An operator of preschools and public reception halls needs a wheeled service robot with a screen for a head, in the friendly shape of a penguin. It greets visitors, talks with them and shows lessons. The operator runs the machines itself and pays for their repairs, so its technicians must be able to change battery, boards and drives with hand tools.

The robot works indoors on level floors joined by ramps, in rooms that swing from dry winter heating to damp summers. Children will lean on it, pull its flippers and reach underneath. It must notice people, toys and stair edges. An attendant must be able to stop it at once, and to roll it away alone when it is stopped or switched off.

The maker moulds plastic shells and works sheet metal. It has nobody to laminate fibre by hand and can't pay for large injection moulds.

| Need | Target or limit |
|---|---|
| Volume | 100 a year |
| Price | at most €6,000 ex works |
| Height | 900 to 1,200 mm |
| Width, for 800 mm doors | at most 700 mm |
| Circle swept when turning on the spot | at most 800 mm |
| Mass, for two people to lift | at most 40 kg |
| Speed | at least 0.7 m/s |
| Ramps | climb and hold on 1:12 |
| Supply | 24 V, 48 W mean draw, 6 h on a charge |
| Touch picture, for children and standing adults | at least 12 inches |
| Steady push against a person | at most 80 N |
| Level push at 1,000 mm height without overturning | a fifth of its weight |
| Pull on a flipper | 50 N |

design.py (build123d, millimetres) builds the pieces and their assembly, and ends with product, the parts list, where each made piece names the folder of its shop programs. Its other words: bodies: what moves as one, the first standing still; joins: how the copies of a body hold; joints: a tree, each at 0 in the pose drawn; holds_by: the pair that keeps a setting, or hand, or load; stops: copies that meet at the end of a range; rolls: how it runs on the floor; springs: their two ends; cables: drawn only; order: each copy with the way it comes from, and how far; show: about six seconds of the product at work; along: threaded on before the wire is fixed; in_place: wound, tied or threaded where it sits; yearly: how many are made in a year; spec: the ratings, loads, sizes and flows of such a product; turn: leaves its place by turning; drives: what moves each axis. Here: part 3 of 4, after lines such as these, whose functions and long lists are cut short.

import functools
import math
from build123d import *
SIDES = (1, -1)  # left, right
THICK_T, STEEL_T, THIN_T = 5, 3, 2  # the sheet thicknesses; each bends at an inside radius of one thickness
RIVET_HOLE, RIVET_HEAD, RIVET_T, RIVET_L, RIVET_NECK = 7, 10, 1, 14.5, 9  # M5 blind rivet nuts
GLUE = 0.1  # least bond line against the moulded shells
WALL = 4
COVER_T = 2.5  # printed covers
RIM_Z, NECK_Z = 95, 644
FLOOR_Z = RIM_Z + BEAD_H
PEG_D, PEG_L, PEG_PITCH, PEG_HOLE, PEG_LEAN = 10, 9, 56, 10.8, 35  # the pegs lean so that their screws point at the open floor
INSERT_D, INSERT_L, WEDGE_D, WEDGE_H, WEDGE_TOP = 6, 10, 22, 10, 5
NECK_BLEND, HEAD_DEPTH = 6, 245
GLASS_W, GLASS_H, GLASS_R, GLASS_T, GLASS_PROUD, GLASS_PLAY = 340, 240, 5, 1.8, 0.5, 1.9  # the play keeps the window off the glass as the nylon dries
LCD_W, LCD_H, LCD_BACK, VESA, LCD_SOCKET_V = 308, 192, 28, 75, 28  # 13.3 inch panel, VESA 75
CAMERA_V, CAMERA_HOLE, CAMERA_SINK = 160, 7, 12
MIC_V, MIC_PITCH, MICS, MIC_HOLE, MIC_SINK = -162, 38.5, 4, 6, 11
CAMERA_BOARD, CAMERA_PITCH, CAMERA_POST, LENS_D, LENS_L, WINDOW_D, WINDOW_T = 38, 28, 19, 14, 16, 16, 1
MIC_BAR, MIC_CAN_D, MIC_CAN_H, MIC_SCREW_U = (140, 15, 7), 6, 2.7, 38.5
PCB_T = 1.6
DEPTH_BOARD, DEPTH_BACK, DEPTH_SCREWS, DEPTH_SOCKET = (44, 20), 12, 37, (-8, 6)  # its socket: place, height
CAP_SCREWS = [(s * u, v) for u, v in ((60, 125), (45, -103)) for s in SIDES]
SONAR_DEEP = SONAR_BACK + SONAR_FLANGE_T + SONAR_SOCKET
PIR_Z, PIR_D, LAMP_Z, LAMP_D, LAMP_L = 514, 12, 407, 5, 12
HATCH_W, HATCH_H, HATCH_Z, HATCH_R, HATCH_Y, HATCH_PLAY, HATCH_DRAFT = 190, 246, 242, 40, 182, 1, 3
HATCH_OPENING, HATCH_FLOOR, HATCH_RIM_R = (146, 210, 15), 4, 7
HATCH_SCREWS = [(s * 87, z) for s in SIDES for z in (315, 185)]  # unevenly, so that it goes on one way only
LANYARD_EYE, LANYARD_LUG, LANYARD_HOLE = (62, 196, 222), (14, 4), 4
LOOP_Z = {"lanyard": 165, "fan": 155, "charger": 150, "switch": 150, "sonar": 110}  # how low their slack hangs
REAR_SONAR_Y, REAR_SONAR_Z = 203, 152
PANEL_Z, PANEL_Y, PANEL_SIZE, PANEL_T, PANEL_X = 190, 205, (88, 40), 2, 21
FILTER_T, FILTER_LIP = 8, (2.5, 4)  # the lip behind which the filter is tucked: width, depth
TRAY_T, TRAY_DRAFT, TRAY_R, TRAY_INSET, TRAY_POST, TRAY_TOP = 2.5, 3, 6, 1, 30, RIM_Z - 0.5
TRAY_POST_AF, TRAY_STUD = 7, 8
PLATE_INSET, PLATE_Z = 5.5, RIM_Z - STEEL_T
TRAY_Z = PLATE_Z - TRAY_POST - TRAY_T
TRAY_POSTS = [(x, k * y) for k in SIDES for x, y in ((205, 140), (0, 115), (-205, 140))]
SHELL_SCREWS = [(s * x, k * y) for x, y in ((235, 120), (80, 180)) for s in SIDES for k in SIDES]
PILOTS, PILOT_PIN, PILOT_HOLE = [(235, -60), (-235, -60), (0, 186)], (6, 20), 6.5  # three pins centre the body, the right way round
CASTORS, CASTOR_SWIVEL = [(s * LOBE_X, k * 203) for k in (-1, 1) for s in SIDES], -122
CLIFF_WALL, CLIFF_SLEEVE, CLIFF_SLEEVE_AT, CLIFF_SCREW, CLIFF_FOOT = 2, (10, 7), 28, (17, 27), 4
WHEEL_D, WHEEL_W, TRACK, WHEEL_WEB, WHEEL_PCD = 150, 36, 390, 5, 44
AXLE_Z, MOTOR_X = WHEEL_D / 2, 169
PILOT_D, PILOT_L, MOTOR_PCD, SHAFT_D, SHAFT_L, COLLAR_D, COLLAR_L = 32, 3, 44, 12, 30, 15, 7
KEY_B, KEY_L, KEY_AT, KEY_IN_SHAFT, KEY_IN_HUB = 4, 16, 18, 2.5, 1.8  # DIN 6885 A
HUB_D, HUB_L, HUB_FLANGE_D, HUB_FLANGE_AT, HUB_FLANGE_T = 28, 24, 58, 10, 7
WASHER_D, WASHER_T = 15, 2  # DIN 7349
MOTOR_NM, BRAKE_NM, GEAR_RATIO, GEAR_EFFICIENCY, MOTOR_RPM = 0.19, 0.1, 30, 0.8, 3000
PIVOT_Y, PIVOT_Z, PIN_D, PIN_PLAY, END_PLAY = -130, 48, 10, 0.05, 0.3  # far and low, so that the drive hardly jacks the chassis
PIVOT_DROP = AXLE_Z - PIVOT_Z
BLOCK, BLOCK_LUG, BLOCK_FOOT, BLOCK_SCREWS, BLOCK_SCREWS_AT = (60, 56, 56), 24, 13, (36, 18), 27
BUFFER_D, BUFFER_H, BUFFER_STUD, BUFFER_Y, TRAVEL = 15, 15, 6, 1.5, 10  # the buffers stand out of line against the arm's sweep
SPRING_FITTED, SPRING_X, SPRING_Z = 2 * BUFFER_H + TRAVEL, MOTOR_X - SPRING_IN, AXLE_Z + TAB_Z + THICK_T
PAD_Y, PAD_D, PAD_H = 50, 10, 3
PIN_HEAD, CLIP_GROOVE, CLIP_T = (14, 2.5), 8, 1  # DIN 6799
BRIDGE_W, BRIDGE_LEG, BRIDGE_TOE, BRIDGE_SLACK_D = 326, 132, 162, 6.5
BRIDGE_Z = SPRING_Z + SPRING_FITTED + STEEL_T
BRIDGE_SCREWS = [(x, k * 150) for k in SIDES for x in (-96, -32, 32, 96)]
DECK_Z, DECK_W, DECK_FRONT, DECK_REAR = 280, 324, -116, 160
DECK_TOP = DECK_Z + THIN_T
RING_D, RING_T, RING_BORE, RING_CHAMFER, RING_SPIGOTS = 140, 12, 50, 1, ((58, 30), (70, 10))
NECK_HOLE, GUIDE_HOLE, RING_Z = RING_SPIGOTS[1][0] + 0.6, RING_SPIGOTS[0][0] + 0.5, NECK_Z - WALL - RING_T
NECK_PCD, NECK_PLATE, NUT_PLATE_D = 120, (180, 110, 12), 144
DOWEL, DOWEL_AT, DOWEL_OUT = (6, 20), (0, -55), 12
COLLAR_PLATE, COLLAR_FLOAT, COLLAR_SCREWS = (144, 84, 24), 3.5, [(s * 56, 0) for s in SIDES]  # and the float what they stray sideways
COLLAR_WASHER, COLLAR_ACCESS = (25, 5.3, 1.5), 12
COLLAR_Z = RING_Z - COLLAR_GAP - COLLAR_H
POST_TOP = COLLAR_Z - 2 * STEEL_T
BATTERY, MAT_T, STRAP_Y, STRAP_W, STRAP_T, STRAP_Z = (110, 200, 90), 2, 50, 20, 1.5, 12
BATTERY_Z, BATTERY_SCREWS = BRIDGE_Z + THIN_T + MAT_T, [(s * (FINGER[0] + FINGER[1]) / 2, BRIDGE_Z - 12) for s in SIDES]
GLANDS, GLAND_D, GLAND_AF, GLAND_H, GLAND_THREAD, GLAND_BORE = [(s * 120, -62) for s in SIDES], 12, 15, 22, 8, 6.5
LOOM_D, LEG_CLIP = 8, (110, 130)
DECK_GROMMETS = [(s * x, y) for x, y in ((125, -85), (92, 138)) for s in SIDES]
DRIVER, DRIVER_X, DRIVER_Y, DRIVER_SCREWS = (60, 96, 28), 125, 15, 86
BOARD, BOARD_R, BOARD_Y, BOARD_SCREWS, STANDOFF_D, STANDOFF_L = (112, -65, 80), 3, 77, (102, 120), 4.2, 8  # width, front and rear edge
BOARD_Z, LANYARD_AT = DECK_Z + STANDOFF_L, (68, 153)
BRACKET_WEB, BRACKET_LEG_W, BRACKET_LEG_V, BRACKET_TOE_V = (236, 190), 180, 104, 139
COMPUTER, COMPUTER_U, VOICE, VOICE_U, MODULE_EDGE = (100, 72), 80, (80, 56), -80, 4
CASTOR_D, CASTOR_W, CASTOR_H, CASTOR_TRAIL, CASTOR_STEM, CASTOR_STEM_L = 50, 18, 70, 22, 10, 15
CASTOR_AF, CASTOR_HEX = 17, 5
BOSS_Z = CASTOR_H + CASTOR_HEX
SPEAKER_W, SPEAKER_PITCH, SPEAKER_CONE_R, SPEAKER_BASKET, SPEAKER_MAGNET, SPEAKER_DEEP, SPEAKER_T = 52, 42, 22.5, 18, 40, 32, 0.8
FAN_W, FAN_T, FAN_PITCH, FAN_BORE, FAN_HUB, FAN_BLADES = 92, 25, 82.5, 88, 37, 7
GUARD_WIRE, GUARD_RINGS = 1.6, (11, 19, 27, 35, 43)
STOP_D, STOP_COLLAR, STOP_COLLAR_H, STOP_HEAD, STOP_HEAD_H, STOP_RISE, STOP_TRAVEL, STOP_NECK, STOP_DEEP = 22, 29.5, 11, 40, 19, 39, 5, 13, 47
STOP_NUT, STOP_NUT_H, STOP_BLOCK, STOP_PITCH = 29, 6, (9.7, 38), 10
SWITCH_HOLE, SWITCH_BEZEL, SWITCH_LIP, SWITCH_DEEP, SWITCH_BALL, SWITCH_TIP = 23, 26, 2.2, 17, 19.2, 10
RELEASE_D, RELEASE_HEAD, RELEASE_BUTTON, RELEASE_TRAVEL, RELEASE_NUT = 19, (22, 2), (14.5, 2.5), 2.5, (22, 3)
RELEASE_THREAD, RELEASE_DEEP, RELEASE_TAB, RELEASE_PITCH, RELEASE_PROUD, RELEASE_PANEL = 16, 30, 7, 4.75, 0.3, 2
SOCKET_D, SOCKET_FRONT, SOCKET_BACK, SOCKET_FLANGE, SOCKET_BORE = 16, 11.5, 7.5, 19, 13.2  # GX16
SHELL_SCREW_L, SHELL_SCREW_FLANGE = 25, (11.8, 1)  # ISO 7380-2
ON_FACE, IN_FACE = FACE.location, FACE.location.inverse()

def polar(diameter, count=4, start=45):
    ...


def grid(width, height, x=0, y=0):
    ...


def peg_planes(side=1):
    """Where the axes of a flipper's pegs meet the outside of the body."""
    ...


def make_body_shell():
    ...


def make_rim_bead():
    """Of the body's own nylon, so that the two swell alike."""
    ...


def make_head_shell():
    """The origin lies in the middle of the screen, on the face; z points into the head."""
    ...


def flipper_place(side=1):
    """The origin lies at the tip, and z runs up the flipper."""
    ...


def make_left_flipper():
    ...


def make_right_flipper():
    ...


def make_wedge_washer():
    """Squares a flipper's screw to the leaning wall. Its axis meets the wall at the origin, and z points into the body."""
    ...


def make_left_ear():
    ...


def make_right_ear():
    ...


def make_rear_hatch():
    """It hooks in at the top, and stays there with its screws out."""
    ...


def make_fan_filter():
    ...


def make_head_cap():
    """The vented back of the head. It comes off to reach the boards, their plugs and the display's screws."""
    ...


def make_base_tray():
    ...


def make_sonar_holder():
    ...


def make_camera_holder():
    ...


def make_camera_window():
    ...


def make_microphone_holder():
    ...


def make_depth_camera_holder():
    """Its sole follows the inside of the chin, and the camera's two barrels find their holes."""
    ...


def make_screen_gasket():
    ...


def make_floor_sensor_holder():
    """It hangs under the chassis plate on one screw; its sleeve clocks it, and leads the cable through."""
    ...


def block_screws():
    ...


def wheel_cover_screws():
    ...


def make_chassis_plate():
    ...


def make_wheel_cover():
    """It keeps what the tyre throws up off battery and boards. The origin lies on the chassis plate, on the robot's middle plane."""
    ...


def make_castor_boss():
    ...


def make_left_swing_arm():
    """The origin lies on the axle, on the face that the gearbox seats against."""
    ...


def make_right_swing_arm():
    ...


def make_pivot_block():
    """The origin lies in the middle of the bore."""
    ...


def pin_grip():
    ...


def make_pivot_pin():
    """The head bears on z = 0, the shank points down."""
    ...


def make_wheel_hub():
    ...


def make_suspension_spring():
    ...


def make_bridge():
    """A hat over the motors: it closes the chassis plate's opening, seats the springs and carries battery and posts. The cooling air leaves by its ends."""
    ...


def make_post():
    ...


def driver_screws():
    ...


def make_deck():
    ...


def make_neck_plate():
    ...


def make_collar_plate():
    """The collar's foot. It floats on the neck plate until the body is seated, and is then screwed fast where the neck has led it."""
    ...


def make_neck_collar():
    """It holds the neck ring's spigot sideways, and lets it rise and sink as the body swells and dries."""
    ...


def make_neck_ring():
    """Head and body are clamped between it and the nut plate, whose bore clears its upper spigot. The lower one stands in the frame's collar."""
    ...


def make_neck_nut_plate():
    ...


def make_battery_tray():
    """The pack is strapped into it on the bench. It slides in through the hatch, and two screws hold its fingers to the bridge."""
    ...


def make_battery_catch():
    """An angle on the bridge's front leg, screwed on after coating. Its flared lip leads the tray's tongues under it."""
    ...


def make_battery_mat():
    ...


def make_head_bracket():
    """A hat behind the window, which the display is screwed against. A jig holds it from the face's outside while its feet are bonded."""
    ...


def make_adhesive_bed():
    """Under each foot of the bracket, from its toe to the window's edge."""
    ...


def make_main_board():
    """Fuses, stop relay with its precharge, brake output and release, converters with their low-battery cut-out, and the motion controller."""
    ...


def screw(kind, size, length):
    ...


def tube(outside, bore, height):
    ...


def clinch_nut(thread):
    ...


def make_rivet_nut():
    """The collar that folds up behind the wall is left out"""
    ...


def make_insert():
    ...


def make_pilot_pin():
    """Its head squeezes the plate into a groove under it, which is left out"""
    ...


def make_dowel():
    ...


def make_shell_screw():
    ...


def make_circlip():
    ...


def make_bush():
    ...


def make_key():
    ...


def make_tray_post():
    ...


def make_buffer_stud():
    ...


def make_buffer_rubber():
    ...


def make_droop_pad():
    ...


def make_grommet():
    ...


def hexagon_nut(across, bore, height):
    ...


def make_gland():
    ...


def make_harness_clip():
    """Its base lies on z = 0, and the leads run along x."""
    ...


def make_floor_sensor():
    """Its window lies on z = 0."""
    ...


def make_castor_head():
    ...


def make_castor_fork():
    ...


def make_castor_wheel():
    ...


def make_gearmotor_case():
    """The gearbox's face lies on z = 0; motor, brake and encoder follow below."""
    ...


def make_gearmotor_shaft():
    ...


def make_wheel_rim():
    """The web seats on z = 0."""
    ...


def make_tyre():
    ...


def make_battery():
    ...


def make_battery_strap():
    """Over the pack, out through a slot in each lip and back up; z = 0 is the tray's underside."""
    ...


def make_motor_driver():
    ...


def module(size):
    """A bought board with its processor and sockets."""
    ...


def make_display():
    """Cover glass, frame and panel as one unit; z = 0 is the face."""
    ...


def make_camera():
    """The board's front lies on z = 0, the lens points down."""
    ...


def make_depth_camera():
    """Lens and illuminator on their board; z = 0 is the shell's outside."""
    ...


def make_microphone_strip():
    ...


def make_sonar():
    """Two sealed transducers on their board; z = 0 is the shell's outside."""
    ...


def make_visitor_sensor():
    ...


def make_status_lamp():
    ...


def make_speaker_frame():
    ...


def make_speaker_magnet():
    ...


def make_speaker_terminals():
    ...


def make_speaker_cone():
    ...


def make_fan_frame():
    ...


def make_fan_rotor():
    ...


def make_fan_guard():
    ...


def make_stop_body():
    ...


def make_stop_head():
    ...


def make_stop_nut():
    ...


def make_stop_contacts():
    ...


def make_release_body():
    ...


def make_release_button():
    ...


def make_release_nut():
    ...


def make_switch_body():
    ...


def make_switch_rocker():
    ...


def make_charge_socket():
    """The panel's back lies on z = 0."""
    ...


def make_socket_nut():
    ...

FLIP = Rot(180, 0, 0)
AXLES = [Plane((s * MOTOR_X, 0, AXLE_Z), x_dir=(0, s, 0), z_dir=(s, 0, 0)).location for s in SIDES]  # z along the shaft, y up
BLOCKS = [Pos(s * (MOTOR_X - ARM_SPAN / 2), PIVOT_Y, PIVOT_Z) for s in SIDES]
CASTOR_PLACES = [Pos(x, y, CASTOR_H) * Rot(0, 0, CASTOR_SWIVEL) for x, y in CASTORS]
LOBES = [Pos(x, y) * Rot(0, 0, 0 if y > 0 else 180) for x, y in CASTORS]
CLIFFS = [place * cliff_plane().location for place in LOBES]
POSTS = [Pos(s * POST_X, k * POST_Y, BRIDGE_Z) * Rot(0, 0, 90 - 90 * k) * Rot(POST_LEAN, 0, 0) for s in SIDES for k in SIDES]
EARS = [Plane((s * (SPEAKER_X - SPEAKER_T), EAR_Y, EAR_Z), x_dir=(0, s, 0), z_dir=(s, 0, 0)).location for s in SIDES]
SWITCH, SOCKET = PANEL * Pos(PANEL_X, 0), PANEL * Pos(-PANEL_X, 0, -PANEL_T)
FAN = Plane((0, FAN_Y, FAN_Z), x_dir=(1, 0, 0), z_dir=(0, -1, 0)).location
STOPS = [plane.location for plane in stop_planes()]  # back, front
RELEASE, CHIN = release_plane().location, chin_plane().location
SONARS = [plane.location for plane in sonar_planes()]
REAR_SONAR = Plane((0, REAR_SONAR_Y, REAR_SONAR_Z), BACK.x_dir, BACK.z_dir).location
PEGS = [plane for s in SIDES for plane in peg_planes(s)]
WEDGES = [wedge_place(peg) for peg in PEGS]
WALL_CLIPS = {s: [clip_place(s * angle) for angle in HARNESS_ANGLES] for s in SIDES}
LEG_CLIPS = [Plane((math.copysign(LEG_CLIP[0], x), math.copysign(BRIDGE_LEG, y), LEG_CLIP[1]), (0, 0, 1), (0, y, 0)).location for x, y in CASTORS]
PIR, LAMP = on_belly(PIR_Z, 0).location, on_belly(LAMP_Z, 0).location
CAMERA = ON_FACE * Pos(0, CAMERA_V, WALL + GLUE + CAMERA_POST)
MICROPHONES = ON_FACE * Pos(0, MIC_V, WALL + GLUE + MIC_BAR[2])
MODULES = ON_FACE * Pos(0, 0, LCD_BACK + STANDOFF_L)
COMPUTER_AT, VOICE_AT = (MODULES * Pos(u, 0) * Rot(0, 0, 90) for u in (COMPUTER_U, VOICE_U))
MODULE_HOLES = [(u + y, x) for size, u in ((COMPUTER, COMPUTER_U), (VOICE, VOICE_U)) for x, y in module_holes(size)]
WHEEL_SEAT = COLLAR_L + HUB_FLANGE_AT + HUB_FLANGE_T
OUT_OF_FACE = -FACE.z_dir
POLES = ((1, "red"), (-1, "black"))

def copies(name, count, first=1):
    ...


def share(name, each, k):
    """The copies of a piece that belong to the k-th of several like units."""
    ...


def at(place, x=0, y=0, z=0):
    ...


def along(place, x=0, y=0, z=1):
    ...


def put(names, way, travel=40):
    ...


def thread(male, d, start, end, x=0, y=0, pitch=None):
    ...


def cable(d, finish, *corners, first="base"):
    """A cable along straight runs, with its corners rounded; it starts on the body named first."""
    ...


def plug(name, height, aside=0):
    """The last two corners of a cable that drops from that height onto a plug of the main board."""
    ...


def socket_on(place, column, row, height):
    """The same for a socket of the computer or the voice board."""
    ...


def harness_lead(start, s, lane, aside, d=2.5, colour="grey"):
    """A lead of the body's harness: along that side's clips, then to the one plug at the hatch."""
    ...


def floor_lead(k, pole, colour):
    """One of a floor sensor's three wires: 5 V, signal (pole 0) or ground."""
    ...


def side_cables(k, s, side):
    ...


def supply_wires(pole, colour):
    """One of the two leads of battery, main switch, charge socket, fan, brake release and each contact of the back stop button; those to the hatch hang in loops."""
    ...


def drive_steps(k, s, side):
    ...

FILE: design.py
def ear_steps(k, s, side):
    return [{"group": f"{side} ear", "steps": [{"put": [f"{side.title()} ear-1"]}, put([f"Loudspeaker{part}-{k}" for part in ("", " magnet", " terminals", " cone")], (-s, 0, 0)),
                                              put(share("Loudspeaker screw", 4, k), (-s, 0, 0))]},
            {"put": [f"@{side} ear"], "path": [[-s * 150, 0, 0], list(OUT_OF_FACE * 250)]}]


def made(material, finish, **more):
    return {"material": material, "finish": finish, **more}


def bought(name, material, finish, grams, **more):
    return {"bought": name, "material": material, "finish": finish, "grams": grams, **more}


if __name__ == "__main__":
    cap_m5, button_m4, button_m3 = screw("cap", 5, 12), screw("button", 4, 8), screw("button", 3, 6)
    small_tapping, standoff, rivet_nut = screw("tapping", 2.2, 6.5), tube(STANDOFF_D, 3, STANDOFF_L), make_rivet_nut()
    nut_m4, nut_m5 = clinch_nut(4), clinch_nut(5)
    buffers = [Pos(s * SPRING_X, BUFFER_Y, SPRING_Z) for s in SIDES] + [Pos(s * SPRING_X, -BUFFER_Y, SPRING_Z + SPRING_FITTED) * FLIP for s in SIDES]
    assembly = Compound(children=[
        Location() * make_body_shell(),  # Body shell-1
        ON_FACE * make_head_shell(),  # Head shell-1
        flipper_place() * make_left_flipper(),  # Left flipper-1
        flipper_place(-1) * make_right_flipper(),  # Right flipper-1
        *[peg.offset(-PEG_L).location * FLIP * make_insert() for peg in PEGS],  # Flipper insert
        *[place * make_wedge_washer() for place in WEDGES],  # Wedge washer
        *[place * Pos(0, 0, WEDGE_H) * screw("cap", 5, 16) for place in WEDGES],  # Flipper screw
        Location() * make_left_ear(),  # Left ear-1
        Location() * make_right_ear(),  # Right ear-1
        Location() * make_rear_hatch(),  # Rear hatch-1
        ON_FACE * Pos(0, 0, HEAD_DEPTH) * make_head_cap(),  # Head cap-1
        *[ON_FACE * Pos(u, v, HEAD_DEPTH) * rivet_nut for u, v in CAP_SCREWS],  # Cap nut
        *[ON_FACE * Pos(u, v, HEAD_DEPTH + RIVET_T + COVER_T) * screw("button", 5, 20) for u, v in CAP_SCREWS],  # Cap screw
        Location() * make_base_tray(),  # Base tray-1
        Pos(0, 0, RIM_Z) * make_rim_bead(),  # Rim bead-1
        *[Pos(x, y, FLOOR_Z) * FLIP * rivet_nut for x, y in SHELL_SCREWS],  # Shell nut
        *[Pos(x, HATCH_Y, z) * Rot(-90, 0, 0) * rivet_nut for x, z in HATCH_SCREWS],  # Hatch nut
        *[Pos(x, y, PLATE_Z) * FLIP * make_shell_screw() for x, y in SHELL_SCREWS],  # Shell screw
        *[Pos(x, HATCH_Y + HATCH_FLOOR, z) * Rot(-90, 0, 0) * screw("cap", 5, 20) for x, z in HATCH_SCREWS],  # Hatch screw

        Pos(0, 0, PLATE_Z) * make_chassis_plate(),  # Chassis plate-1
        *[Pos(x, y, PLATE_Z) * make_pilot_pin() for x, y in PILOTS],  # Pilot pin
        *[Pos(x, y, BOSS_Z) * make_castor_boss() for x, y in CASTORS],  # Castor boss
        *[place * make_castor_head() for place in CASTOR_PLACES],  # Castor head
        *[place * make_castor_fork() for place in CASTOR_PLACES],  # Castor fork
        *[place * make_castor_wheel() for place in CASTOR_PLACES],  # Castor wheel
        *[Pos(x, y, PLATE_Z) * FLIP * make_tray_post() for x, y in TRAY_POSTS],  # Tray standoff
        *[Pos(x, y, RIM_Z) * nut_m4 for x, y in TRAY_POSTS],  # Tray nut
        *[Pos(x, y, TRAY_Z) * FLIP * button_m4 for x, y in TRAY_POSTS],  # Tray screw
        *[place * make_floor_sensor_holder() for place in LOBES],  # Floor sensor holder
        *[place * make_floor_sensor() for place in CLIFFS],  # Floor sensor
        *[place * Pos(*CLIFF_SCREW, PLATE_Z - CLIFF_FOOT) * FLIP * button_m4 for place in LOBES],  # Holder screw
        *[Pos(0, 0, RIM_Z) * Rot(0, 0, 90 - 90 * s) * make_wheel_cover() for s in SIDES],  # Wheel cover
        *[Pos(x, y, RIM_Z + THIN_T) * button_m4 for x, y in wheel_cover_screws()],  # Cover screw

        Pos(MOTOR_X, 0, AXLE_Z) * make_left_swing_arm(),  # Left swing arm-1
        Pos(-MOTOR_X, 0, AXLE_Z) * make_right_swing_arm(),  # Right swing arm-1
        *[place * make_pivot_block() for place in BLOCKS],  # Pivot block
        *[place * Rot(0, 90 * s, 0) * Pos(0, 0, BLOCK[0] / 2) * make_bush() for place in BLOCKS for s in SIDES],  # Pivot bush
        *[Pos(x, y, PLATE_Z - BLOCK_FOOT) * FLIP * screw("cap", 5, 20) for x, y in block_screws()],  # Block screw
        *[Pos(x, y, RIM_Z) * nut_m5 for x, y in block_screws()],  # Block nut
        *[axle * Pos(s * PIVOT_Y, -PIVOT_DROP, THICK_T) * make_pivot_pin() for axle, s in zip(AXLES, SIDES)],  # Pivot pin
        *[axle * Pos(s * PIVOT_Y, -PIVOT_DROP, THICK_T - pin_grip() - CLIP_T) * Rot(0, 0, -90) * make_circlip() for axle, s in zip(AXLES, SIDES)],  # Pin clip
        *[axle * make_gearmotor_case() for axle in AXLES],  # Gearmotor case
        *[axle * make_gearmotor_shaft() for axle in AXLES],  # Gearmotor shaft
        *[axle * Pos(x, y, THICK_T) * screw("button", 5, 12) for axle in AXLES for x, y in polar(MOTOR_PCD)],  # Motor screw
        *[axle * Pos(SHAFT_D / 2 - KEY_IN_SHAFT, 0, KEY_AT) * Rot(0, 90, 0) * make_key() for axle in AXLES],  # Shaft key
        *[axle * Pos(0, 0, COLLAR_L) * make_wheel_hub() for axle in AXLES],  # Wheel hub
        *[axle * Pos(0, 0, COLLAR_L + HUB_L) * tube(WASHER_D, 5.3, WASHER_T) for axle in AXLES],  # Hub washer
        *[axle * Pos(0, 0, COLLAR_L + HUB_L + WASHER_T) * cap_m5 for axle in AXLES],  # Hub screw
        *[axle * Pos(0, 0, WHEEL_SEAT) * make_wheel_rim() for axle in AXLES],  # Wheel rim
        *[axle * Pos(0, 0, TRACK / 2 - MOTOR_X) * make_tyre() for axle in AXLES],  # Tyre
        *[axle * Pos(x, y, WHEEL_SEAT + WHEEL_WEB) * cap_m5 for axle in AXLES for x, y in polar(WHEEL_PCD)],  # Wheel screw
        *[Pos(s * SPRING_X, 0, SPRING_Z) * make_suspension_spring() for s in SIDES],  # Suspension spring
        *[place * make_buffer_stud() for place in buffers],  # Buffer stud
        *[place * make_buffer_rubber() for place in buffers],  # Buffer
        *[Pos(s * SPRING_X, PAD_Y, RIM_Z) * FLIP * make_droop_pad() for s in SIDES],  # Droop pad

        Pos(0, 0, RIM_Z) * make_bridge(),  # Bridge-1
        *[Pos(x, y, RIM_Z + STEEL_T) * screw("cap", 5, 10) for x, y in BRIDGE_SCREWS],  # Bridge screw
        *[Pos(x, y, PLATE_Z) * FLIP * nut_m5 for x, y in BRIDGE_SCREWS],  # Bridge nut
        *[Pos(s * SPRING_X, -BUFFER_Y, BRIDGE_Z) * nut_m4 for s in SIDES],  # Buffer nut
        *[place * make_post() for place in POSTS],  # Post
        Pos(0, 0, DECK_Z) * make_deck(),  # Deck-1
        Pos(0, 0, POST_TOP) * make_neck_plate(),  # Neck plate-1
        Pos(0, 0, COLLAR_Z) * make_neck_collar(),  # Neck collar-1
        Pos(0, 0, COLLAR_Z - STEEL_T) * make_collar_plate(),  # Collar plate-1
        *[Pos(x, y, POST_TOP) * FLIP * nut_m5 for x, y in COLLAR_SCREWS],  # Collar nut
        *[Pos(x, y, COLLAR_Z) * tube(*COLLAR_WASHER) for x, y in COLLAR_SCREWS],  # Collar washer
        *[Pos(x, y, COLLAR_Z + COLLAR_WASHER[2]) * cap_m5 for x, y in COLLAR_SCREWS],  # Collar screw
        Pos(0, 0, RING_Z) * make_neck_ring(),  # Neck ring-1
        Pos(*DOWEL_AT, RING_Z + RING_T + DOWEL_OUT - DOWEL[1]) * make_dowel(),  # Neck dowel-1
        Pos(0, 0, NECK_Z + WALL) * make_neck_nut_plate(),  # Neck nut plate-1
        *[Pos(x, y, NECK_Z + WALL + STEEL_T) * clinch_nut(6) for x, y in polar(NECK_PCD)],  # Neck nut
        *[Pos(x, y, RING_Z) * FLIP * screw("cap", 6, 30) for x, y in polar(NECK_PCD)],  # Neck screw
        *[Pos(x, y, BRIDGE_Z) * make_gland() for x, y in GLANDS],  # Cable gland
        *[Pos(x, y, BRIDGE_Z - STEEL_T - 6) * hexagon_nut(18, GLAND_D, 6) for x, y in GLANDS],  # Gland nut
        *[place * make_harness_clip() for place in LEG_CLIPS + WALL_CLIPS[1] + WALL_CLIPS[-1]],  # Harness clip
        *[Pos(x, y, DECK_TOP) * make_grommet() for x, y in DECK_GROMMETS],  # Deck grommet
        Pos(0, 0, BRIDGE_Z) * make_battery_tray(),  # Battery tray-1
        Pos(0, 0, BRIDGE_Z + THIN_T) * make_battery_mat(),  # Battery mat-1
        Pos(0, 0, BATTERY_Z) * make_battery(),  # Battery-1
        *[Pos(0, k * STRAP_Y, BRIDGE_Z) * make_battery_strap() for k in SIDES],  # Battery strap
        Pos(0, 0, BRIDGE_Z) * make_battery_catch(),  # Battery catch-1
        *[Pos(x, STEEL_T - BRIDGE_LEG, z) * Rot(-90, 0, 0) * nut_m5 for x, z in BATTERY_SCREWS],  # Catch nut
        *[Pos(x, -BRIDGE_LEG - THIN_T, z) * Rot(90, 0, 0) * screw("cap", 5, 10) for x, z in BATTERY_SCREWS],  # Catch screw
        *[Pos(x, BRIDGE_LEG - STEEL_T, z) * Rot(90, 0, 0) * nut_m5 for x, z in BATTERY_SCREWS],  # Battery nut
        *[Pos(x, BRIDGE_LEG + THIN_T, z) * Rot(-90, 0, 0) * screw("cap", 5, 10) for x, z in BATTERY_SCREWS],  # Battery screw
        *[Pos(s * DRIVER_X, DRIVER_Y, DECK_TOP) * make_motor_driver() for s in SIDES],  # Motor driver
        *[Pos(x, y, DECK_TOP + 2) * button_m4 for x, y in driver_screws()],  # Driver screw, thread lock
        *[Pos(x, y, DECK_Z) * FLIP * nut_m4 for x, y in driver_screws()],  # Driver nut
        *[Pos(x, y, DECK_Z) * standoff for x, y in grid(*BOARD_SCREWS, 0, BOARD_Y)],  # Deck standoff
        Pos(0, BOARD_Y, BOARD_Z) * make_main_board(),  # Main board-1

        *[Pos(x, y, BOARD_Z + PCB_T) * button_m3 for x, y in grid(*BOARD_SCREWS, 0, BOARD_Y)],  # Board screw

        *[place * make_sonar_holder() for place in SONARS],  # Sonar holder
        *[place * make_sonar() for place in SONARS + [REAR_SONAR]],  # Ultrasonic sensor
        PIR * make_visitor_sensor(),  # Visitor sensor-1
        LAMP * make_status_lamp(),  # Status lamp-1
        *[place * make_stop_body() for place in STOPS],  # Emergency stop body
        *[place * make_stop_head() for place in STOPS],  # Emergency stop button
        *[place * Pos(0, 0, PANEL_T - WALL) * make_stop_nut() for place in STOPS],  # Emergency stop nut
        *[place * make_stop_contacts() for place in STOPS],  # Emergency stop contacts
        RELEASE * make_release_body(),  # Brake release switch-1
        RELEASE * make_release_button(),  # Brake release button-1
        RELEASE * Pos(0, 0, RELEASE_PANEL - WALL) * make_release_nut(),  # Brake release nut-1
        SWITCH * make_switch_body(),  # Main switch-1
        SWITCH * make_switch_rocker(),  # Main switch rocker-1
        SOCKET * make_charge_socket(),  # Charge socket-1
        SOCKET * make_socket_nut(),  # Charge socket nut-1
        FAN * Pos(0, 0, -FILTER_LIP[1]) * FLIP * make_fan_filter(),  # Fan filter-1
        FAN * Pos(0, 0, FAN_T) * FLIP * make_fan_frame(),  # Fan frame-1
        FAN * Pos(0, 0, FAN_T) * FLIP * make_fan_rotor(),  # Fan rotor-1
        FAN * Pos(0, 0, FAN_T) * make_fan_guard(),  # Fan guard-1
        *[FAN * Pos(x, y, FAN_T + GUARD_WIRE) * screw("tapping", 3.5, 38) for x, y in grid(FAN_PITCH, FAN_PITCH)],  # Fan screw

        ON_FACE * make_head_bracket(),  # Head bracket-1
        *[ON_FACE * Rot(0, 0, 90 - 90 * k) * Pos(0, BRACKET_TOE_V, WALL) * make_adhesive_bed() for k in SIDES],  # Adhesive bed
        ON_FACE * Pos(0, 0, GLASS_T - GLASS_PROUD) * make_screen_gasket(),  # Screen gasket-1
        ON_FACE * make_display(),  # Touch display-1
        *[ON_FACE * Pos(x, y, LCD_BACK + THIN_T) * button_m4 for x, y in grid(VESA, VESA)],  # Display screw
        *[ON_FACE * Pos(x, y, LCD_BACK) * standoff for x, y in MODULE_HOLES],  # Bracket standoff
        COMPUTER_AT * module(COMPUTER),  # Computer-1
        VOICE_AT * module(VOICE),  # Voice board-1
        *[MODULES * Pos(x, y, PCB_T) * button_m3 for x, y in MODULE_HOLES],  # Module screw
        ON_FACE * Pos(0, CAMERA_V) * make_camera_holder(),  # Camera holder-1
        ON_FACE * Pos(0, CAMERA_V, WALL + GLUE) * make_camera_window(),  # Camera window-1
        CAMERA * make_camera(),  # Camera-1
        *[CAMERA * Pos(x, y, PCB_T) * small_tapping for x, y in grid(CAMERA_PITCH, CAMERA_PITCH)],  # Camera screw
        CHIN * make_depth_camera_holder(),  # Depth camera holder-1
        CHIN * make_depth_camera(),  # Depth camera-1
        *[CHIN * Pos(s * DEPTH_SCREWS / 2, 0, -DEPTH_BACK - PCB_T) * FLIP * small_tapping for s in SIDES],  # Depth camera screw
        ON_FACE * Pos(0, MIC_V) * make_microphone_holder(),  # Microphone holder-1
        MICROPHONES * make_microphone_strip(),  # Microphone array-1
        *[MICROPHONES * Pos(s * MIC_SCREW_U, 0, PCB_T) * small_tapping for s in SIDES],  # Microphone screw
        *[place * make_speaker_frame() for place in EARS],  # Loudspeaker
        *[place * make_speaker_magnet() for place in EARS],  # Loudspeaker magnet
        *[place * make_speaker_terminals() for place in EARS],  # Loudspeaker terminals
        *[place * make_speaker_cone() for place in EARS],  # Loudspeaker cone
        *[place * Pos(x, y) * FLIP * screw("tapping", 2.9, 6.5) for place in EARS for x, y in grid(SPEAKER_PITCH, SPEAKER_PITCH)],  # Loudspeaker screw
    ])

HANDS = [(1, 1, "left"), (2, -1, "right")]  # number of the copy, side, name
ABOVE, BELOW, AHEAD, BEHIND = (0, 0, 1), (0, 0, -1), (0, -1, 0), (0, 1, 0)
STEEL, COATED, WHITE, BLUE = "mild steel S235", "dark grey paint", "#f4f4f2 paint", "#0a62c8 paint"
MADE = {
    "Body shell": made("PA6", WHITE), "Head shell": made("PA6", WHITE), "Rim bead": made("PA6", WHITE), "Base tray": made("ABS", BLUE),
    "Left flipper": made("PA12", WHITE), "Right flipper": made("PA12", WHITE), "Left ear": made("PA12", BLUE), "Right ear": made("PA12", BLUE),
    "Rear hatch": made("PA12", WHITE), "Head cap": made("ABS", WHITE), "Wedge washer": made("PA12", "white plastic"),
    "Sonar holder": made("PA12", "white plastic"), "Camera holder": made("PA12", "black plastic"), "Microphone holder": made("PA12", "black plastic"),
    "Floor sensor holder": made("PA12", "black plastic"), "Depth camera holder": made("PA12", "black plastic"),
    "Camera window": made("acrylic", "clear"), "Screen gasket": made("foam", "black foam"), "Fan filter": made("foam", "black foam"), "Battery mat": made("rubber EPDM", "black rubber"),
    "Chassis plate": made(STEEL, COATED), "Castor boss": made(STEEL, COATED), "Left swing arm": made(STEEL, "zinc steel"), "Right swing arm": made(STEEL, "zinc steel"),
    "Pivot block": made("aluminium 6061-T6", "aluminium"), "Pivot pin": made("stainless steel 303", "stainless steel"), "Wheel cover": made("aluminium 5052-H32", "aluminium"),
    "Wheel hub": made("free-cutting steel 11SMnPb30", "blackened steel"), "Suspension spring": made("spring steel", "zinc steel"),
    "Bridge": made(STEEL, COATED), "Battery tray": made(STEEL, "zinc steel"), "Battery catch": made(STEEL, "zinc steel"), "Post": made(STEEL, COATED), "Deck": made(STEEL, COATED),
    "Neck plate": made(STEEL, COATED), "Neck collar": made(STEEL, COATED), "Neck ring": made("aluminium 6061-T6", "aluminium"), "Neck nut plate": made(STEEL, "zinc steel"),
    "Collar plate": made(STEEL, COATED), "Head bracket": made("aluminium 5052-H32", "aluminium"), "Main board": made("FR4", "green plastic")}
GEARMOTOR = f"brushless planetary gear motor 24 V 60 W, {MOTOR_RPM} rpm, {GEAR_RATIO}:1, with Hall sensors, encoder and spring-applied brake {BRAKE_NM} N m, 24 V 5 W"
CASTOR = "swivel castor 50 x 18, stem M10 x 15 with a 17 mm hexagon, 40 kg"
WHEEL = "drive wheel 150 x 36, rubber tyre on an aluminium rim with a closed web, 60 kg"
BUFFER = "rubber stop buffer 15 x 15, one stud M4 x 6"
STOP_BUTTON = "emergency stop button 22 mm, 40 mm head, twist release, 2 NC"
ROCKER = "round rocker switch, hole 23, on-off, 16 A 250 V"
PUSH_BUTTON = "panel push button 19 mm, momentary, flush, 5 A"
GX16 = "GX aviation connector, 16 mm panel socket, 3 pins, 125 V, 7 A"
AXIAL_FAN = "axial fan 92 x 92 x 25, 12 V, 87 m3/h"
LOUDSPEAKER = "full-range loudspeaker 52 x 52 x 32, 4 ohm, 5 W"
RIVET_NUT = "blind rivet nut M5, flat head, sheet 3-5.5, steel"
# Thread lock goes on the screws of drives, bridge, catch, neck, flippers, display, wheel covers and holders, on the buffers and the castors' stems.
# The screws of shell, collar, hatch, cap, battery and tray have a dry nylon patch instead.
STANDARD = {
    "ISO4762 M5x10": ["Bridge screw", "Battery screw", "Catch screw"], "ISO4762 M5x12": ["Hub screw", "Wheel screw", "Collar screw"], "ISO4762 M5x16": ["Flipper screw"],
    "ISO4762 M5x20": ["Block screw", "Hatch screw"], "ISO4762 M6x30": ["Neck screw"],
    "CLINCH M4": ["Tray nut", "Buffer nut", "Driver nut"], "CLINCH M5": ["Block nut", "Bridge nut", "Battery nut", "Catch nut", "Collar nut"], "CLINCH M6": ["Neck nut"],
    "INSERT M5x10": ["Flipper insert"], "ISO2338 6x20": ["Neck dowel"],
    "ISO7380 M5x12": ["Motor screw"], "ISO7380 M5x20": ["Cap screw"], "ISO7380 M3x6": ["Board screw", "Module screw"],
    "ISO7380 M4x8": ["Tray screw", "Driver screw, thread lock", "Display screw", "Holder screw", "Cover screw"],
    "TAPPING 2.2x6.5": ["Camera screw", "Depth camera screw", "Microphone screw"], "TAPPING 2.9x6.5": ["Loudspeaker screw"], "TAPPING 3.5x38": ["Fan screw"],
    "STANDOFF M3x8": ["Deck standoff", "Bracket standoff"], "GLAND M12": ["Cable gland"], "ISO4035 M12x1.5": ["Gland nut"],
    "DIN6799 8": ["Pin clip"], "FOOT 10x3": ["Droop pad"]}
CHASSIS_NUTS, BRACKET_STANDOFFS = copies("Block nut", 8) + copies("Tray nut", 6), copies("Bracket standoff", 8)
SWING = round(math.degrees(math.asin(TRAVEL / -PIVOT_Y)), 1)
WHEEL_NM = round(MOTOR_NM * GEAR_RATIO * GEAR_EFFICIENCY, 1)

product = {
    "name": "Penguin-shaped screen-head reception service robot",
    "yearly": 100,
    "pieces": {
        **{name: {"folder": name.lower().replace(" ", "_"), **entry} for name, entry in MADE.items()},
        **{name: {"bought": standard} for standard, names in STANDARD.items() for name in names},
        **{name: bought(RIVET_NUT, "zinc steel", "zinc steel", 2.21, threads=[thread(False, 5, -RIVET_NECK, -RIVET_L)]) for name in ("Shell nut", "Hatch nut", "Cap nut")},
        "Pilot pin": bought("self-clinching pilot pin 6 x 20, tapered nose, steel", "zinc steel", "zinc steel", 4),
        "Adhesive bed": bought("polyurethane structural adhesive, gap-filling", "rubber", "black rubber", 5),
        "Shell screw": bought("flanged button head screw M5 x 25, ISO 7380-2", "steel", "blackened steel", 4.6, threads=[thread(True, 5, 0, -SHELL_SCREW_L)]),
        "Collar washer": bought("large or penny washer M5, 25 x 1.5, zinc steel", "zinc steel", "zinc steel", 5.5),
        "Castor head": bought(CASTOR, "zinc steel", "zinc steel", 47, threads=[thread(True, CASTOR_STEM, CASTOR_HEX, CASTOR_HEX + CASTOR_STEM_L)]),
        "Castor fork": bought(CASTOR, "zinc steel", "zinc steel", 57),
        "Castor wheel": bought(CASTOR, "rubber", "#6b6455 rubber", 32),
        "Tray standoff": bought("male-female hexagon standoff M4 x 30 + 8, 7 across flats, brass", "brass", "brass", 10,
                                threads=[thread(True, 4, -1, -TRAY_STUD), thread(False, 4, TRAY_POST, TRAY_POST - TRAY_STUD)]),
        "Pivot bush": bought("flanged plain bush 10 x 12 x 10, flange 18, plastic", "acetal (POM)", "black plastic", 0.7),
        "Gearmotor case": bought(GEARMOTOR, "steel", "black paint", 1780, threads=[thread(False, 5, 0, -10, x, y) for x, y in polar(MOTOR_PCD)]),
        "Gearmotor shaft": bought(GEARMOTOR, "steel", "steel", 50, threads=[thread(False, 5, SHAFT_L, SHAFT_L - 13)]),
        "Shaft key": bought("parallel key DIN6885 A 4 x 4 x 16, steel C45", "steel C45", "steel", 2),
        "Hub washer": bought("heavy washer DIN7349 M5, 15 x 2, zinc steel", "zinc steel", "zinc steel", 2.4),
        "Wheel rim": bought(WHEEL, "aluminium", "aluminium", 274),
        "Tyre": bought(WHEEL, "rubber", "black rubber", 250),
        "Buffer stud": bought(BUFFER, "zinc steel", "zinc steel", 2.5, threads=[thread(True, 4, 0, -BUFFER_STUD)]),
        "Buffer": bought(BUFFER, "rubber", "black rubber", 3),
        "Harness clip": bought("self-adhesive nylon cable clip, 7 mm bundle, base 13 x 13", "PA6", "white plastic", 0.5),
        "Deck grommet": bought("rubber grommet for a 20 mm hole, 20 x 15, 2 mm panel", "rubber", "black rubber", 2),
        "Battery": bought("lithium-ion battery pack 25.9 V 15 Ah, with protection board and thermistor", "ABS", "#2456a8 plastic", 2800),
        "Battery strap": bought("hook-and-loop cinch strap 20 x 400", "fabric", "black fabric", 12, flexible=True),
        "Motor driver": bought("brushless motor driver 24 V, 8 A, 15 A peak, with encoder input, current limit and 0 to 5 V current monitor", "aluminium", "black paint", 220),
        "Ultrasonic sensor": bought("ultrasonic range sensor 5 V, two sealed 16 mm transducers, one signal wire, 1.5 m", "aluminium", "black paint", 14),
        "Floor sensor": bought("infrared time-of-flight distance switch 5 V, 20 ms, output high inside a window set to 85 to 135 mm", "ABS", "black plastic", 2),
        "Visitor sensor": bought("passive infrared presence sensor 5 V, 12 mm, 4 m", "ABS", "dark grey plastic", 4),
        "Status lamp": bought("LED indicator 5 mm with a flange, for fitting from behind, 2 V 10 mA", "PC", "grey plastic", 1),
        "Emergency stop body": bought(STOP_BUTTON, "PA6", "yellow plastic", 14, threads=[thread(True, STOP_D, -STOP_NECK, -0.5, pitch=1.5)]),
        "Emergency stop button": bought(STOP_BUTTON, "PA6", "red plastic", 14),
        "Emergency stop nut": bought(STOP_BUTTON, "PA6", "grey plastic", 4, threads=[thread(False, STOP_D, -PANEL_T - STOP_NUT_H, -PANEL_T, pitch=1.5)]),
        "Emergency stop contacts": bought(STOP_BUTTON, "PA6", "grey plastic", 28),
        "Brake release switch": bought(PUSH_BUTTON, "stainless steel 304", "stainless steel", 21.6, threads=[thread(True, RELEASE_D, 0, -RELEASE_THREAD, pitch=1)]),
        "Brake release button": bought(PUSH_BUTTON, "stainless steel 304", "stainless steel", 3.6),
        "Brake release nut": bought(PUSH_BUTTON, "nickel brass", "nickel", 4.2, threads=[thread(False, RELEASE_D, -RELEASE_PANEL, -RELEASE_PANEL - RELEASE_NUT[1], pitch=1)]),
        "Main switch": bought(ROCKER, "PA6", "black plastic", 6),
        "Main switch rocker": bought(ROCKER, "PC", "black plastic", 2.5),
        "Charge socket": bought(GX16, "zinc", "nickel", 12, threads=[thread(True, SOCKET_D, 0, SOCKET_FRONT, pitch=1)]),
        "Charge socket nut": bought(GX16, "brass", "nickel", 1.4, threads=[thread(False, SOCKET_D, PANEL_T, PANEL_T + 2, pitch=1)]),
        "Fan frame": bought(AXIAL_FAN, "PBT-GF30", "black plastic", 50),
        "Fan rotor": bought(AXIAL_FAN, "PBT-GF30", "dark grey plastic", 34),
        "Fan guard": bought("wire finger guard for a 92 mm fan, holes 82.5", "steel", "chrome", 18),
        "Touch display": bought("13.3 inch open-frame touch display 12 V 8 W, cover glass bonded on a metal frame, VESA 75", "glass", "#08090b paint", 1300,
                                threads=[thread(False, 4, LCD_BACK, LCD_BACK - 8, x, y) for x, y in grid(VESA, VESA)]),
        "Computer": bought("Android computer board 12 V 8 W, 2 GB, Wi-Fi, with heat sink", "FR4", "green plastic", 90),
        "Voice board": bought("voice board with 2 x 5 W amplifier, 12 V", "FR4", "green plastic", 45),
        "Camera": bought("USB camera board 38 x 38, 2 megapixels, M12 lens, 5 V", "FR4", "black plastic", 14),
        "Depth camera": bought("USB time-of-flight depth camera board 5 V, 100 x 100 points, field 70 x 60 degrees, 0.2 to 2.5 m, 20 frames a second", "FR4", "black plastic", 8),
        "Microphone array": bought("linear array of four microphones, 3.3 V", "FR4", "green plastic", 9),
        "Loudspeaker": bought(LOUDSPEAKER, "zinc steel", "zinc steel", 67),
        "Loudspeaker magnet": bought(LOUDSPEAKER, "hard ferrite", "black ferrite", 37),
        "Loudspeaker terminals": bought(LOUDSPEAKER, "brass", "tin", 0.4),
        "Loudspeaker cone": bought(LOUDSPEAKER, "paper", "black paper", 1.4, flexible=True)},
    "bodies": {
        "base": ["Chassis plate-1"],
        **{f"{side} arm": [f"{side.title()} swing arm-1", f"Gearmotor case-{k}", f"Pivot pin-{k}", f"Pin clip-{k}", f"Buffer stud-{k}", f"Buffer-{k}",
                           *share("Motor screw", 4, k)] for k, s, side in HANDS},
        **{f"{side} wheel": [f"Gearmotor shaft-{k}", f"Shaft key-{k}", f"Wheel hub-{k}", f"Hub washer-{k}", f"Hub screw-{k}", f"Wheel rim-{k}", f"Tyre-{k}",
                             *share("Wheel screw", 4, k)] for k, s, side in HANDS},
        **{f"castor {part} {k}": [f"Castor {part}-{k}"] for k in range(1, 5) for part in ("fork", "wheel")},
        "fan": ["Fan rotor-1"], **{f"stop button {k}": [f"Emergency stop button-{k}"] for k in (1, 2)}, "release button": ["Brake release button-1"], "rocker": ["Main switch rocker-1"]},
    "joins": [  # welds are MIG fillets; gasket, mat, clips and pads are self-adhesive, and the other bonds are a primed elastic adhesive
        *[[boss, "Chassis plate-1", "weld"] for boss in copies("Castor boss", 4)], ["Neck collar-1", "Collar plate-1", "weld"],
        *[[post, plate, "weld"] for post in copies("Post", 4) for plate in ("Bridge-1", "Deck-1", "Neck plate-1")],
        *[[bush, f"Pivot block-{k}", "press"] for k in (1, 2) for bush in share("Pivot bush", 2, k)],
        *[[name, "Chassis plate-1", "press"] for name in CHASSIS_NUTS + copies("Bridge nut", 8)], *[[pin, "Chassis plate-1", "crimp"] for pin in copies("Pilot pin", 3)],
        *[[nut, "Bridge-1", "press"] for nut in copies("Buffer nut", 2) + copies("Battery nut", 2) + copies("Catch nut", 2)],
        *[[nut, "Neck plate-1", "press"] for nut in copies("Collar nut", 2)],
        *[[name, "Deck-1", "press"] for name in copies("Deck standoff", 4) + copies("Driver nut", 4)],
        *[[standoff, "Head bracket-1", "press"] for standoff in BRACKET_STANDOFFS],
        *[[nut, "Neck nut plate-1", "press"] for nut in copies("Neck nut", 4)], ["Neck dowel-1", "Neck ring-1", "press"], ["Fan filter-1", "Rear hatch-1", "press"],
        *[[insert, f"{side.title()} flipper-1", "press"] for k, s, side in HANDS for insert in share("Flipper insert", 2, k)],
        *[[nut, "Body shell-1", "crimp"] for nut in copies("Shell nut", 8) + copies("Hatch nut", 4)], *[[nut, "Head shell-1", "crimp"] for nut in copies("Cap nut", 4)],
        *[[f"Ultrasonic sensor-{k}", holder, "glue"] for k, holder in enumerate(copies("Sonar holder", 5) + ["Rear hatch-1"], 1)],
        *[[f"Floor sensor-{k}", f"Floor sensor holder-{k}", "glue"] for k in range(1, 5)],
        *[[f"Pin clip-{k}", f"Pivot pin-{k}", "snap"] for k in (1, 2)],
        *[[name, "Body shell-1", "glue"] for name in ["Left flipper-1", "Right flipper-1", "Rim bead-1", "Visitor sensor-1", "Status lamp-1", "Neck ring-1",
                                                       *copies("Sonar holder", 5), *copies("Harness clip", 4, 5)]],
        *[[name, "Head shell-1", "glue"] for name in ("Left ear-1", "Right ear-1", "Camera holder-1", "Depth camera holder-1", "Microphone holder-1", "Neck nut plate-1")],
        *[[bed, name, "glue"] for bed in copies("Adhesive bed", 2) for name in ("Head bracket-1", "Head shell-1")],
        *[[pad, "Chassis plate-1", "glue"] for pad in copies("Droop pad", 2)], *[[clip, "Bridge-1", "glue"] for clip in copies("Harness clip", 4)],
        ["Camera window-1", "Camera holder-1", "glue"], ["Battery mat-1", "Battery tray-1", "glue"], ["Screen gasket-1", "Touch display-1", "glue"],
        *[[strap, name, "tie"] for strap in copies("Battery strap", 2) for name in ("Battery-1", "Battery tray-1")],  # closed by hook and loop, not knotted
        *[[name, "Deck-1", "snap"] for name in copies("Deck grommet", 4)],
        ["Main switch-1", "Rear hatch-1", "snap"]],
    "joints": [
        *[{"name": f"{side} suspension", "type": "hinge", "on": "base", "moves": f"{side} arm", "at": [s * MOTOR_X, PIVOT_Y, PIVOT_Z], "axis": [1, 0, 0],
           "range": [-SWING, SWING]} for k, s, side in HANDS],
        *[{"name": f"{side} wheel", "type": "hinge", "on": f"{side} arm", "moves": f"{side} wheel", "at": [s * TRACK / 2, 0, AXLE_Z], "axis": [1, 0, 0]} for k, s, side in HANDS],
        *[{"name": f"swivel {k}", "type": "hinge", "on": "base", "moves": f"castor fork {k}", "at": at(place), "axis": [0, 0, 1]} for k, place in enumerate(CASTOR_PLACES, 1)],
        *[{"name": f"castor {k}", "type": "hinge", "on": f"castor fork {k}", "moves": f"castor wheel {k}", "at": at(place, CASTOR_TRAIL, 0, CASTOR_D / 2 - CASTOR_H),
           "axis": along(place, 0, 1, 0)} for k, place in enumerate(CASTOR_PLACES, 1)],
        {"name": "fan", "type": "hinge", "on": "base", "moves": "fan", "at": at(FAN), "axis": along(FAN)},
        *[{"name": f"stop {k}", "type": "slide", "on": "base", "moves": f"stop button {k}", "at": at(place, z=STOP_RISE), "axis": along(place, z=-1), "range": [0, STOP_TRAVEL],
           "holds_by": [f"Emergency stop button-{k}", f"Emergency stop body-{k}"]} for k, place in enumerate(STOPS, 1)],
        {"name": "release", "type": "slide", "on": "base", "moves": "release button", "at": at(RELEASE, z=RELEASE_HEAD[1]), "axis": along(RELEASE, z=-1),
         "range": [0, RELEASE_TRAVEL], "holds_by": ["Brake release button-1", "Brake release switch-1"]},
        {"name": "switch", "type": "hinge", "on": "base", "moves": "rocker", "at": at(SWITCH), "axis": along(SWITCH, -1, 0, 0), "range": [0, 2 * SWITCH_TIP],
         "holds_by": ["Main switch rocker-1", "Main switch-1"]}],
    "stops": [stop for k, s, side in HANDS for stop in (
        {"joint": f"{side} suspension", "at": SWING, "between": [f"Buffer-{k}", f"Buffer-{k + 2}"]},
        {"joint": f"{side} suspension", "at": -SWING, "between": [f"{side.title()} swing arm-1", f"Droop pad-{k}"]})],
    "springs": [{"copy": f"Suspension spring-{k}", "from": [f"{side} arm", [s * SPRING_X, 0, SPRING_Z]], "to": ["base", [s * SPRING_X, 0, SPRING_Z + SPRING_FITTED]]}
                for k, s, side in HANDS],
    # The depth camera sees edges, feet and toys on the floor from 0.15 to 1.05 m ahead of the front castors, wider than the base.
    #   From full speed, 0.79 m/s, a stop takes 0.47 m: 0.2 s until the controller acts, then 1 m/s2.
    #   Full speed needs the computer's word of a clear floor, renewed every 0.1 s. Without it, in tight turns and backward, the controller keeps to 0.3 m/s.
    # The floor sensors read 110 on a level floor, and trip at a drop or a rise of 15, 150 ahead of a trailing castor. From 0.3 m/s that stop takes 60.
    # By the drivers' current monitors the controller holds the thrust to 50 N both ways; at a friction of 0.4 the tyres grip to 75 and 56 N.
    #   So it stalls before it spins. It stops when the thrust jumps 20 N over what the move needs, at a stall, at an echo and at a lost floor.
    # Without power the brakes hold 80 N; with 56 N of grip they stop it from full speed in 0.2 m. It rolls by hand while the release button is held.
    "drives": [{"joint": f"{side} wheel", "by": [f"Gearmotor case-{k}", f"Gearmotor shaft-{k}"], "rated": WHEEL_NM, "peak": 2 * WHEEL_NM,
                "speed": 6 * MOTOR_RPM / GEAR_RATIO, "brake": True} for k, s, side in HANDS],
    "rolls": {"along": list(AHEAD), "wheels": [[f"{side} wheel", f"Tyre-{k}"] for k, s, side in HANDS] + [[f"castor {k}", f"Castor wheel-{k}"] for k in range(1, 5)]},
    # Rails, all from the main board:
    #   24 V (21 to 29.4), 15 A: battery > 15 A fuse > main switch > board. A 29.4 V 2 A charger feeds the battery through the socket, a 5 A fuse and a diode.
    #   Motor 24 V, 12 A peak: through the stop relay > power cables > both drivers. A small relay first charges the rail through 33 ohm.
    #     The controller reads the rail, and won't start if it stays up with the relay open.
    #   Brakes 24 V, 0.4 A: from the motor rail through a 1 A fuse and a diode, and back through a transistor, while it drives.
    #     The release button feeds them from ahead of the main switch, by a 1 A fuse, a diode and a transistor of its own: off, stopped, faulted or on the charger.
    #   12 V, 3 A, from a converter behind a 3 A fuse: head loom (computer, display, voice board), relay coils and fan.
    #     It cuts out under 23 V, and the drives with it, so that a flat battery keeps over an hour of brake release.
    #   5 V, 0.5 A, from the 12 V: controller, ultrasonic sensors, floor sensors, visitor sensor, lamp.
    # The stop buttons are in series, joined on the main board: their first contacts feed both relays' coils; their second carry the drivers' enable line and the brakes' gate.
    # Each motor's cable carries its phases, Hall sensors, encoder and brake to its driver; the signal cables carry speed, direction, enable, counts, current and brake.
    # Stop and release buttons, five ultrasonic sensors, visitor sensor and lamp share the body's one latching plug; fan and rear sensor share the hatch's.
    # The last cable is the hatch's lanyard, 210 long: however the hatch hangs, it is taut before any lead.
    # In the head the computer feeds the display and both cameras, and the voice board serves the microphones and both loudspeakers.
    # A cable of several cores is drawn as one, and the plugs at its ends are left out
    "cables": [
        *[one for k, s, side in HANDS for one in side_cables(k - 1, s, side)],
        *[wire for pole, colour in POLES for wire in supply_wires(pole, colour)],
        *[floor_lead(k, pole, colour) for k in range(4) for pole, colour in (*POLES, (0, "grey"))],
        harness_lead([at(SONARS[0], z=z) for z in (-SONAR_DEEP, -40)], 1, 1, 6),
        harness_lead([at(STOPS[1], z=z) for z in (-STOP_DEEP, -15 - STOP_DEEP)], 1, 2, 15, colour="yellow"),  # four cores
        harness_lead([at(PIR, z=z) for z in (-20, -40)], -1, 1, -6),
        *[harness_lead([at(LAMP, pole, 0, z) for z in (-LAMP_L, -32)], -1, 2 + 0.2 * pole, -7.5 + pole, 1.2, colour) for pole, colour in POLES],
        cable(2.5, "grey", at(REAR_SONAR, z=-SONAR_DEEP), (0, 170, REAR_SONAR_Z), (0, 170, LOOP_Z["sonar"]), (51, 170, LOOP_Z["sonar"]), (51, 170, 318),
              *plug("hatch", 318, -2.5)),
        cable(LOOM_D, "black", *socket_on(COMPUTER_AT, -1, 1, 60)[::-1], (0, 0, 720), (0, 0, 470), *plug("head", 390)),
        cable(5, "black", *[at(ON_FACE, 0, LCD_SOCKET_V, LCD_BACK + z) for z in (5, 48)], *socket_on(COMPUTER_AT, 1, 1, 40)),
        cable(3, "black", at(CAMERA, z=6), at(CAMERA, z=45), *socket_on(COMPUTER_AT, 1, -1, 32)),
        cable(3, "black", *[at(CHIN, DEPTH_SOCKET[0], 0, -DEPTH_BACK - z) for z in (DEPTH_SOCKET[1], 40)], *socket_on(COMPUTER_AT, -1, -1, 32)),
        cable(4, "grey", at(MICROPHONES, z=6), at(MICROPHONES, z=55), *socket_on(VOICE_AT, -1, -1, 30)),
        cable(4, "black", *socket_on(COMPUTER_AT, 0, 1, 30)[::-1], *socket_on(VOICE_AT, 0, -1, 30)),
        cable(2, "black", LANYARD_EYE, (*LANYARD_EYE[:2], LOOP_Z["lanyard"]), (*LANYARD_AT, LOOP_Z["lanyard"]), (*LANYARD_AT, DECK_TOP))],
    "order": [
        {"put": ["Chassis plate-1"]}, put(copies("Castor boss", 4), BELOW), put(CHASSIS_NUTS, ABOVE), put(copies("Bridge nut", 8) + copies("Pilot pin", 3), BELOW),
        put(copies("Droop pad", 2), ABOVE), *[step for hand in HANDS for step in drive_steps(*hand)], put(copies("Suspension spring", 2), ABOVE),
        *[put([f"Castor {part}-{k}" for part in ("head", "fork", "wheel")], BELOW) for k in range(1, 5)],  # a spanner tightens their hexagons
        *[{"group": f"floor sensor {k}", "steps": [{"put": [f"Floor sensor holder-{k}"]}, put(f"Floor sensor-{k}", along(place))]} for k, place in enumerate(CLIFFS, 1)],
        *[{"put": [f"@floor sensor {k}"], "path": [[0, 0, -6], along(place, 0, 80, 0)]} for k, place in enumerate(LOBES, 1)], put(copies("Holder screw", 4), BELOW),
        put(copies("Wheel cover", 2), ABOVE, 80), put(copies("Cover screw", 4), ABOVE),
        {"group": "deck", "steps": [{"put": ["Deck-1"]}, put(copies("Deck standoff", 4), BELOW), put(copies("Driver nut", 4), BELOW)]},
        {"group": "frame", "steps": [
            {"put": ["Bridge-1"]}, put(copies("Buffer nut", 2), ABOVE), put("Post-1", ABOVE), put("@deck", along(POSTS[0]), 400),
            *[put(f"Post-{k + 1}", along(POSTS[k]), 500) for k in (1, 2, 3)], put("Neck plate-1", ABOVE), put(copies("Collar nut", 2), BELOW),
            put(copies("Battery nut", 2), AHEAD), put(copies("Catch nut", 2), BEHIND), put("Battery catch-1", AHEAD), put(copies("Catch screw", 2), AHEAD),
            put(["Buffer stud-3", "Buffer-3"], BELOW), put(["Buffer stud-4", "Buffer-4"], BELOW),
            put(copies("Cable gland", 2), ABOVE), put(copies("Gland nut", 2), BELOW), put(copies("Deck grommet", 4), ABOVE),
            put(copies("Harness clip", 2), AHEAD), put(copies("Harness clip", 2, 3), BEHIND)]},
        put("@frame", ABOVE, 100), put(copies("Bridge screw", 8), ABOVE),  # with the wheels hanging, its weight closes the springs
        {"group": "collar", "steps": [{"put": ["Collar plate-1"]}, put("Neck collar-1", ABOVE)]},
        put("@collar", ABOVE), put(copies("Collar washer", 2), ABOVE), put(copies("Collar screw", 2), ABOVE),  # left slack
        put(copies("Motor driver", 2), ABOVE), put(copies("Driver screw, thread lock", 4), ABOVE), put("Main board-1", ABOVE), put(copies("Board screw", 4), ABOVE),
        *[{"group": f"sonar {k}", "steps": [{"put": [f"Sonar holder-{k}"]}, put(f"Ultrasonic sensor-{k}", along(place, z=-1))]} for k, place in enumerate(SONARS, 1)],
        *[{"group": f"{side} flipper", "steps": [{"put": [f"{side.title()} flipper-1"]}, put(share("Flipper insert", 2, k), -peg_planes(s)[0].z_dir)]} for k, s, side in HANDS],
        {"group": "ring", "steps": [{"put": ["Neck ring-1"]}, put("Neck dowel-1", ABOVE)]},
